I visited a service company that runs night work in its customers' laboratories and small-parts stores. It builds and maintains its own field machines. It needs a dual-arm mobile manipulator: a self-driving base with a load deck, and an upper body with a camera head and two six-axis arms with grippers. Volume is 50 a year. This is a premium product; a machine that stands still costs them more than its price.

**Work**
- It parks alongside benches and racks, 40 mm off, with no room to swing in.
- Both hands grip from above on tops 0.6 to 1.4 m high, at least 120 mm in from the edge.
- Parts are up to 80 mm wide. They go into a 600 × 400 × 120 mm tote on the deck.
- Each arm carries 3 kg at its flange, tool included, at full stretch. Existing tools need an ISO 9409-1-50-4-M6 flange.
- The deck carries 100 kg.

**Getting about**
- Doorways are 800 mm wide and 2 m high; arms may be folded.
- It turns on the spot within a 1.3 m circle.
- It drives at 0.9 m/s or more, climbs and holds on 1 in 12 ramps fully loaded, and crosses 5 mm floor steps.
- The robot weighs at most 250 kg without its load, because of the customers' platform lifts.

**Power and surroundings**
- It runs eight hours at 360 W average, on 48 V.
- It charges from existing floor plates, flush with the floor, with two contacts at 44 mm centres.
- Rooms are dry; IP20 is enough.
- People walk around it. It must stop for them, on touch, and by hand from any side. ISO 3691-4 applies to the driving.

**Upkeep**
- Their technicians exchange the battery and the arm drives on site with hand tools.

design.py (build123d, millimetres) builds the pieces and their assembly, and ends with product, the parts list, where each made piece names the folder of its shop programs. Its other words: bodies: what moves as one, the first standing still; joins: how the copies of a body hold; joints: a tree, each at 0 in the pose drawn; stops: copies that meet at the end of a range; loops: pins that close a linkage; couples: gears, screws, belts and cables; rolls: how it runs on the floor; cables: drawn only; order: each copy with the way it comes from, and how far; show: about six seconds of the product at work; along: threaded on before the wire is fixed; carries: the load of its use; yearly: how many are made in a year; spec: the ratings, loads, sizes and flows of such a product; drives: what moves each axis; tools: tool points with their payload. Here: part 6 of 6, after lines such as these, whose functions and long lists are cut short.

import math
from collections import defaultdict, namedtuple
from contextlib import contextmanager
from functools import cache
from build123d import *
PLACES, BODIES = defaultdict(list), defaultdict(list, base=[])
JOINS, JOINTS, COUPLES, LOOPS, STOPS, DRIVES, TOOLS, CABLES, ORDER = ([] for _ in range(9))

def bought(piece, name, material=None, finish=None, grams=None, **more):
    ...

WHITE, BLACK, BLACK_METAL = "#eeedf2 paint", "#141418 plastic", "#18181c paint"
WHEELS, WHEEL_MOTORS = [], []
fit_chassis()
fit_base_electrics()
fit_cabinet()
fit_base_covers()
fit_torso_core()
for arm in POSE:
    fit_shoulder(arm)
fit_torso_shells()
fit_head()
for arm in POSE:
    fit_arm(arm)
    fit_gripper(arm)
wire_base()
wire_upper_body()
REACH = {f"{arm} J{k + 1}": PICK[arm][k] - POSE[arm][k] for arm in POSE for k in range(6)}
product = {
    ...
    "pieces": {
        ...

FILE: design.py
        **bought("Tool plug", "angled round plug M8, six poles, 60 V 1.5 A, with lead", "TPU", "black plastic", 5),
        **bought("Grip motor", "servo gear motor 35, 5 to 1, 0.33 N m at 750 rpm, with driver and lead screw 6 x 1 with flanged nut, 48 V 30 W", "steel and copper", "grey steel", 170),
        **bought("Grip screw", "servo gear motor 35, 5 to 1, 0.33 N m at 750 rpm, with driver and lead screw 6 x 1 with flanged nut, 48 V 30 W", "steel", "bright steel", 13),
        **bought("Grip nut", "servo gear motor 35, 5 to 1, 0.33 N m at 750 rpm, with driver and lead screw 6 x 1 with flanged nut, 48 V 30 W", "bronze", "bronze", 10),
        **bought("Dowel 4x32", "hardened dowel pin 4 m6 x 32, steel, ISO 8734", "hardened steel", "bright steel", 3.1),
        **bought("Dowel 4x45", "hardened hinge pin 4 x 45, knurled over 5 at one end", "hardened steel", "bright steel", 4.4),
        **bought("Wrist camera", "3D camera 152 x 46 x 52, 24 V 6 W, Ethernet", "aluminium and glass", WHITE, 480),
        **bought("Upper arm strap", "cable tie 4.8 x 300 with two cable loops", "PA6", "black plastic", 3),
        **bought("Forearm strap", "cable tie 4.8 x 250 with two cable loops", "PA6", "black plastic", 3),
        **bought("Button screw M4x6", "ISO7380 M4x6", finish="blackened steel"),
        **bought("Button screw M4x10", "ISO7380 M4x10", finish="blackened steel"),
        **bought("Cap screw M2x5", "ISO4762 M2x5", finish="blackened steel"),
        **bought("Cap screw M2x6", "ISO4762 M2x6", finish="blackened steel"),
        **bought("Cap screw M2x8", "ISO4762 M2x8", finish="blackened steel"),
        **bought("Cap screw M2x10", "ISO4762 M2x10", finish="blackened steel"),
        **bought("Cap screw M2.5x6", "ISO4762 M2.5x6", finish="blackened steel"),
        **bought("Cap screw M2.5x14", "ISO4762 M2.5x14", finish="blackened steel"),
        **bought("Cap screw M3x6", "ISO4762 M3x6", finish="blackened steel"),
        **bought("Cap screw M3x8", "ISO4762 M3x8", finish="blackened steel"),
        **bought("Cap screw M3x10", "ISO4762 M3x10", finish="blackened steel"),
        **bought("Cap screw M3x12", "ISO4762 M3x12", finish="blackened steel"),
        **bought("Cap screw M3x16", "ISO4762 M3x16", finish="blackened steel"),
        **bought("Cap screw M4x6", "ISO4762 M4x6", finish="blackened steel"),
        **bought("Cap screw M4x8", "ISO4762 M4x8", finish="blackened steel"),
        **bought("Cap screw M4x10", "ISO4762 M4x10", finish="blackened steel"),
        **bought("Cap screw M4x12", "ISO4762 M4x12", finish="blackened steel"),
        **bought("Cap screw M4x14", "ISO4762 M4x14", finish="blackened steel"),
        **bought("Cap screw M4x16", "ISO4762 M4x16", finish="blackened steel"),
        **bought("Cap screw M4x20", "ISO4762 M4x20", finish="blackened steel"),
        **bought("Cap screw M4x60", "ISO4762 M4x60", finish="blackened steel"),
        **bought("Cap screw M5x16", "ISO4762 M5x16", finish="blackened steel"),
        **bought("Cap screw M5x20", "ISO4762 M5x20", finish="blackened steel"),
        **bought("Cap screw M5x25", "ISO4762 M5x25", finish="blackened steel"),
        **bought("Cap screw M5x45", "ISO4762 M5x45", finish="blackened steel"),
        **bought("Cap screw M6x16", "ISO4762 M6x16", finish="blackened steel"),
        **bought("Cap screw M6x20", "ISO4762 M6x20", finish="blackened steel"),
        **bought("Cap screw M6x25", "ISO4762 M6x25", finish="blackened steel"),
        **bought("Cap screw M8x20", "ISO4762 M8x20", finish="blackened steel"),
        **bought("Cap screw M8x25", "ISO4762 M8x25", finish="blackened steel"),
        **bought("Cap screw M8x30", "ISO4762 M8x30", finish="blackened steel"),
        **bought("Dowel 3x8", "ISO2338 3x8"),
        **bought("Dowel 6x12", "ISO2338 6x12"),
        **bought("Dowel 6x16", "ISO2338 6x16"),
        **bought("Dowel 8x20", "ISO2338 8x20"),
        **bought("Insert M3x6", "INSERT M3x6"),
        **bought("Insert M4x8", "INSERT M4x8"),
        **bought("Sunk screw M6x16", "ISO10642 M6x16"),
        **bought("Sunk screw M6x20", "ISO10642 M6x20"),
        **bought("Sunk screw M6x30", "ISO10642 M6x30"),
        **bought("Sunk screw M8x20", "ISO10642 M8x20"),
        **bought("Sunk screw M8x30", "ISO10642 M8x30"),
    },
    "bodies": BODIES,
    "joins": JOINS,
    "joints": JOINTS,
    "stops": STOPS,
    "loops": LOOPS,
    "couples": COUPLES,
    "drives": DRIVES,
    "tools": TOOLS,
    "rolls": {"along": [0, -1, 0], "wheels": WHEELS},  # it also drives sideways and turns on the spot
    # Supply rails; there are no mains on board, and the metal skins shed the heat
    #   48 V, 60 A: battery with its own fuse and protection - drawer connector - two-pole 63 A breaker behind the service door (16 mm2) - power controller
    #   48 V charge: charge shoe (40 A, 10 mm2) or charge socket (30 A, 4 mm2) - power controller
    #   48 V drives: power controller - both contactors in series (16 mm2) - fuse block and upper control box (10 mm2 each)
    #   48 V wheels: fuse block - a 16 A fuse and 1.5 mm2 to each wheel drive (10 A, 20 A peak)
    #   48 V upper: upper control box - lift drive (20 A, 2.5 mm2), waist drive (10 A), and one trunk to each arm (5 A, 10 A peak), whose power the path planner shares out among its joints
    #   the brake chopper hangs on the drives' side of the contactors, and holds that rail under 56 V when they are open
    #   24 V, 20 A: converter - power controller - lower computer, scanners, safety relay, contactor coils, light strips, sounder
    #   24 V upper, brown, which stays on at a stop: power controller - upper control box - upper computer with the wireless client, head servos, wrist camera
    #   12 V, 5 V and 3.3 V in each arm module: three step-down converters on its power board; the trunk's 48 V is pulsed to 24 V for the brakes
    # Drivers and inputs
    #   wheel, waist and lift motors with their encoders and brakes: one servo drive each, orange hybrid cable
    #   J1 to J6, motor, brake and encoders: the module's power board, orange, red and grey leads; the black trunk links the modules
    #   gripper motors: their own driver, plugged into the tool flange's socket, which the wrist's board feeds; head servos: upper control box, which stops them when its 48 V drops
    #   drives and arm modules: EtherCAT from the lower computer, green; the scanners' data, grey, and the base's cameras, blue: lower computer
    #   head and wrist cameras, blue and black: through the upper control box's hub to the upper computer; antenna: wireless client; limit switches: lift drive
    #   four stop buttons, front and rear bumpers, each with a side bumper in series, and both scanners' OSSD outputs: safety relay, yellow. It orders a safe stop of every drive, then drops both contactors, and all brakes close
    "cables": CABLES,
    "order": ORDER,
    "carries": [{"on": ["Deck-1"], "newtons": 981}],
    "show": [
        {"move": {"roll": 500, "lift": 110, "head pan": -45}, "seconds": 1.2},
        {"move": {**REACH, "head pan": 0, "right grip": 6, "left grip": 6}, "seconds": 1.6},
        {"move": {"lift": 0, "head tilt": 18}, "seconds": 1.2},
        {"move": {"right grip": -9, "left grip": -9}, "seconds": 1.4},
        {"move": {"lift": 120, "waist": 60, "head tilt": 0}, "seconds": 1.4},
    ],
    "spec": {"grams": 250000, "volts": 48, "watts": 360, "ip": 20, "run_hours": 8},
}
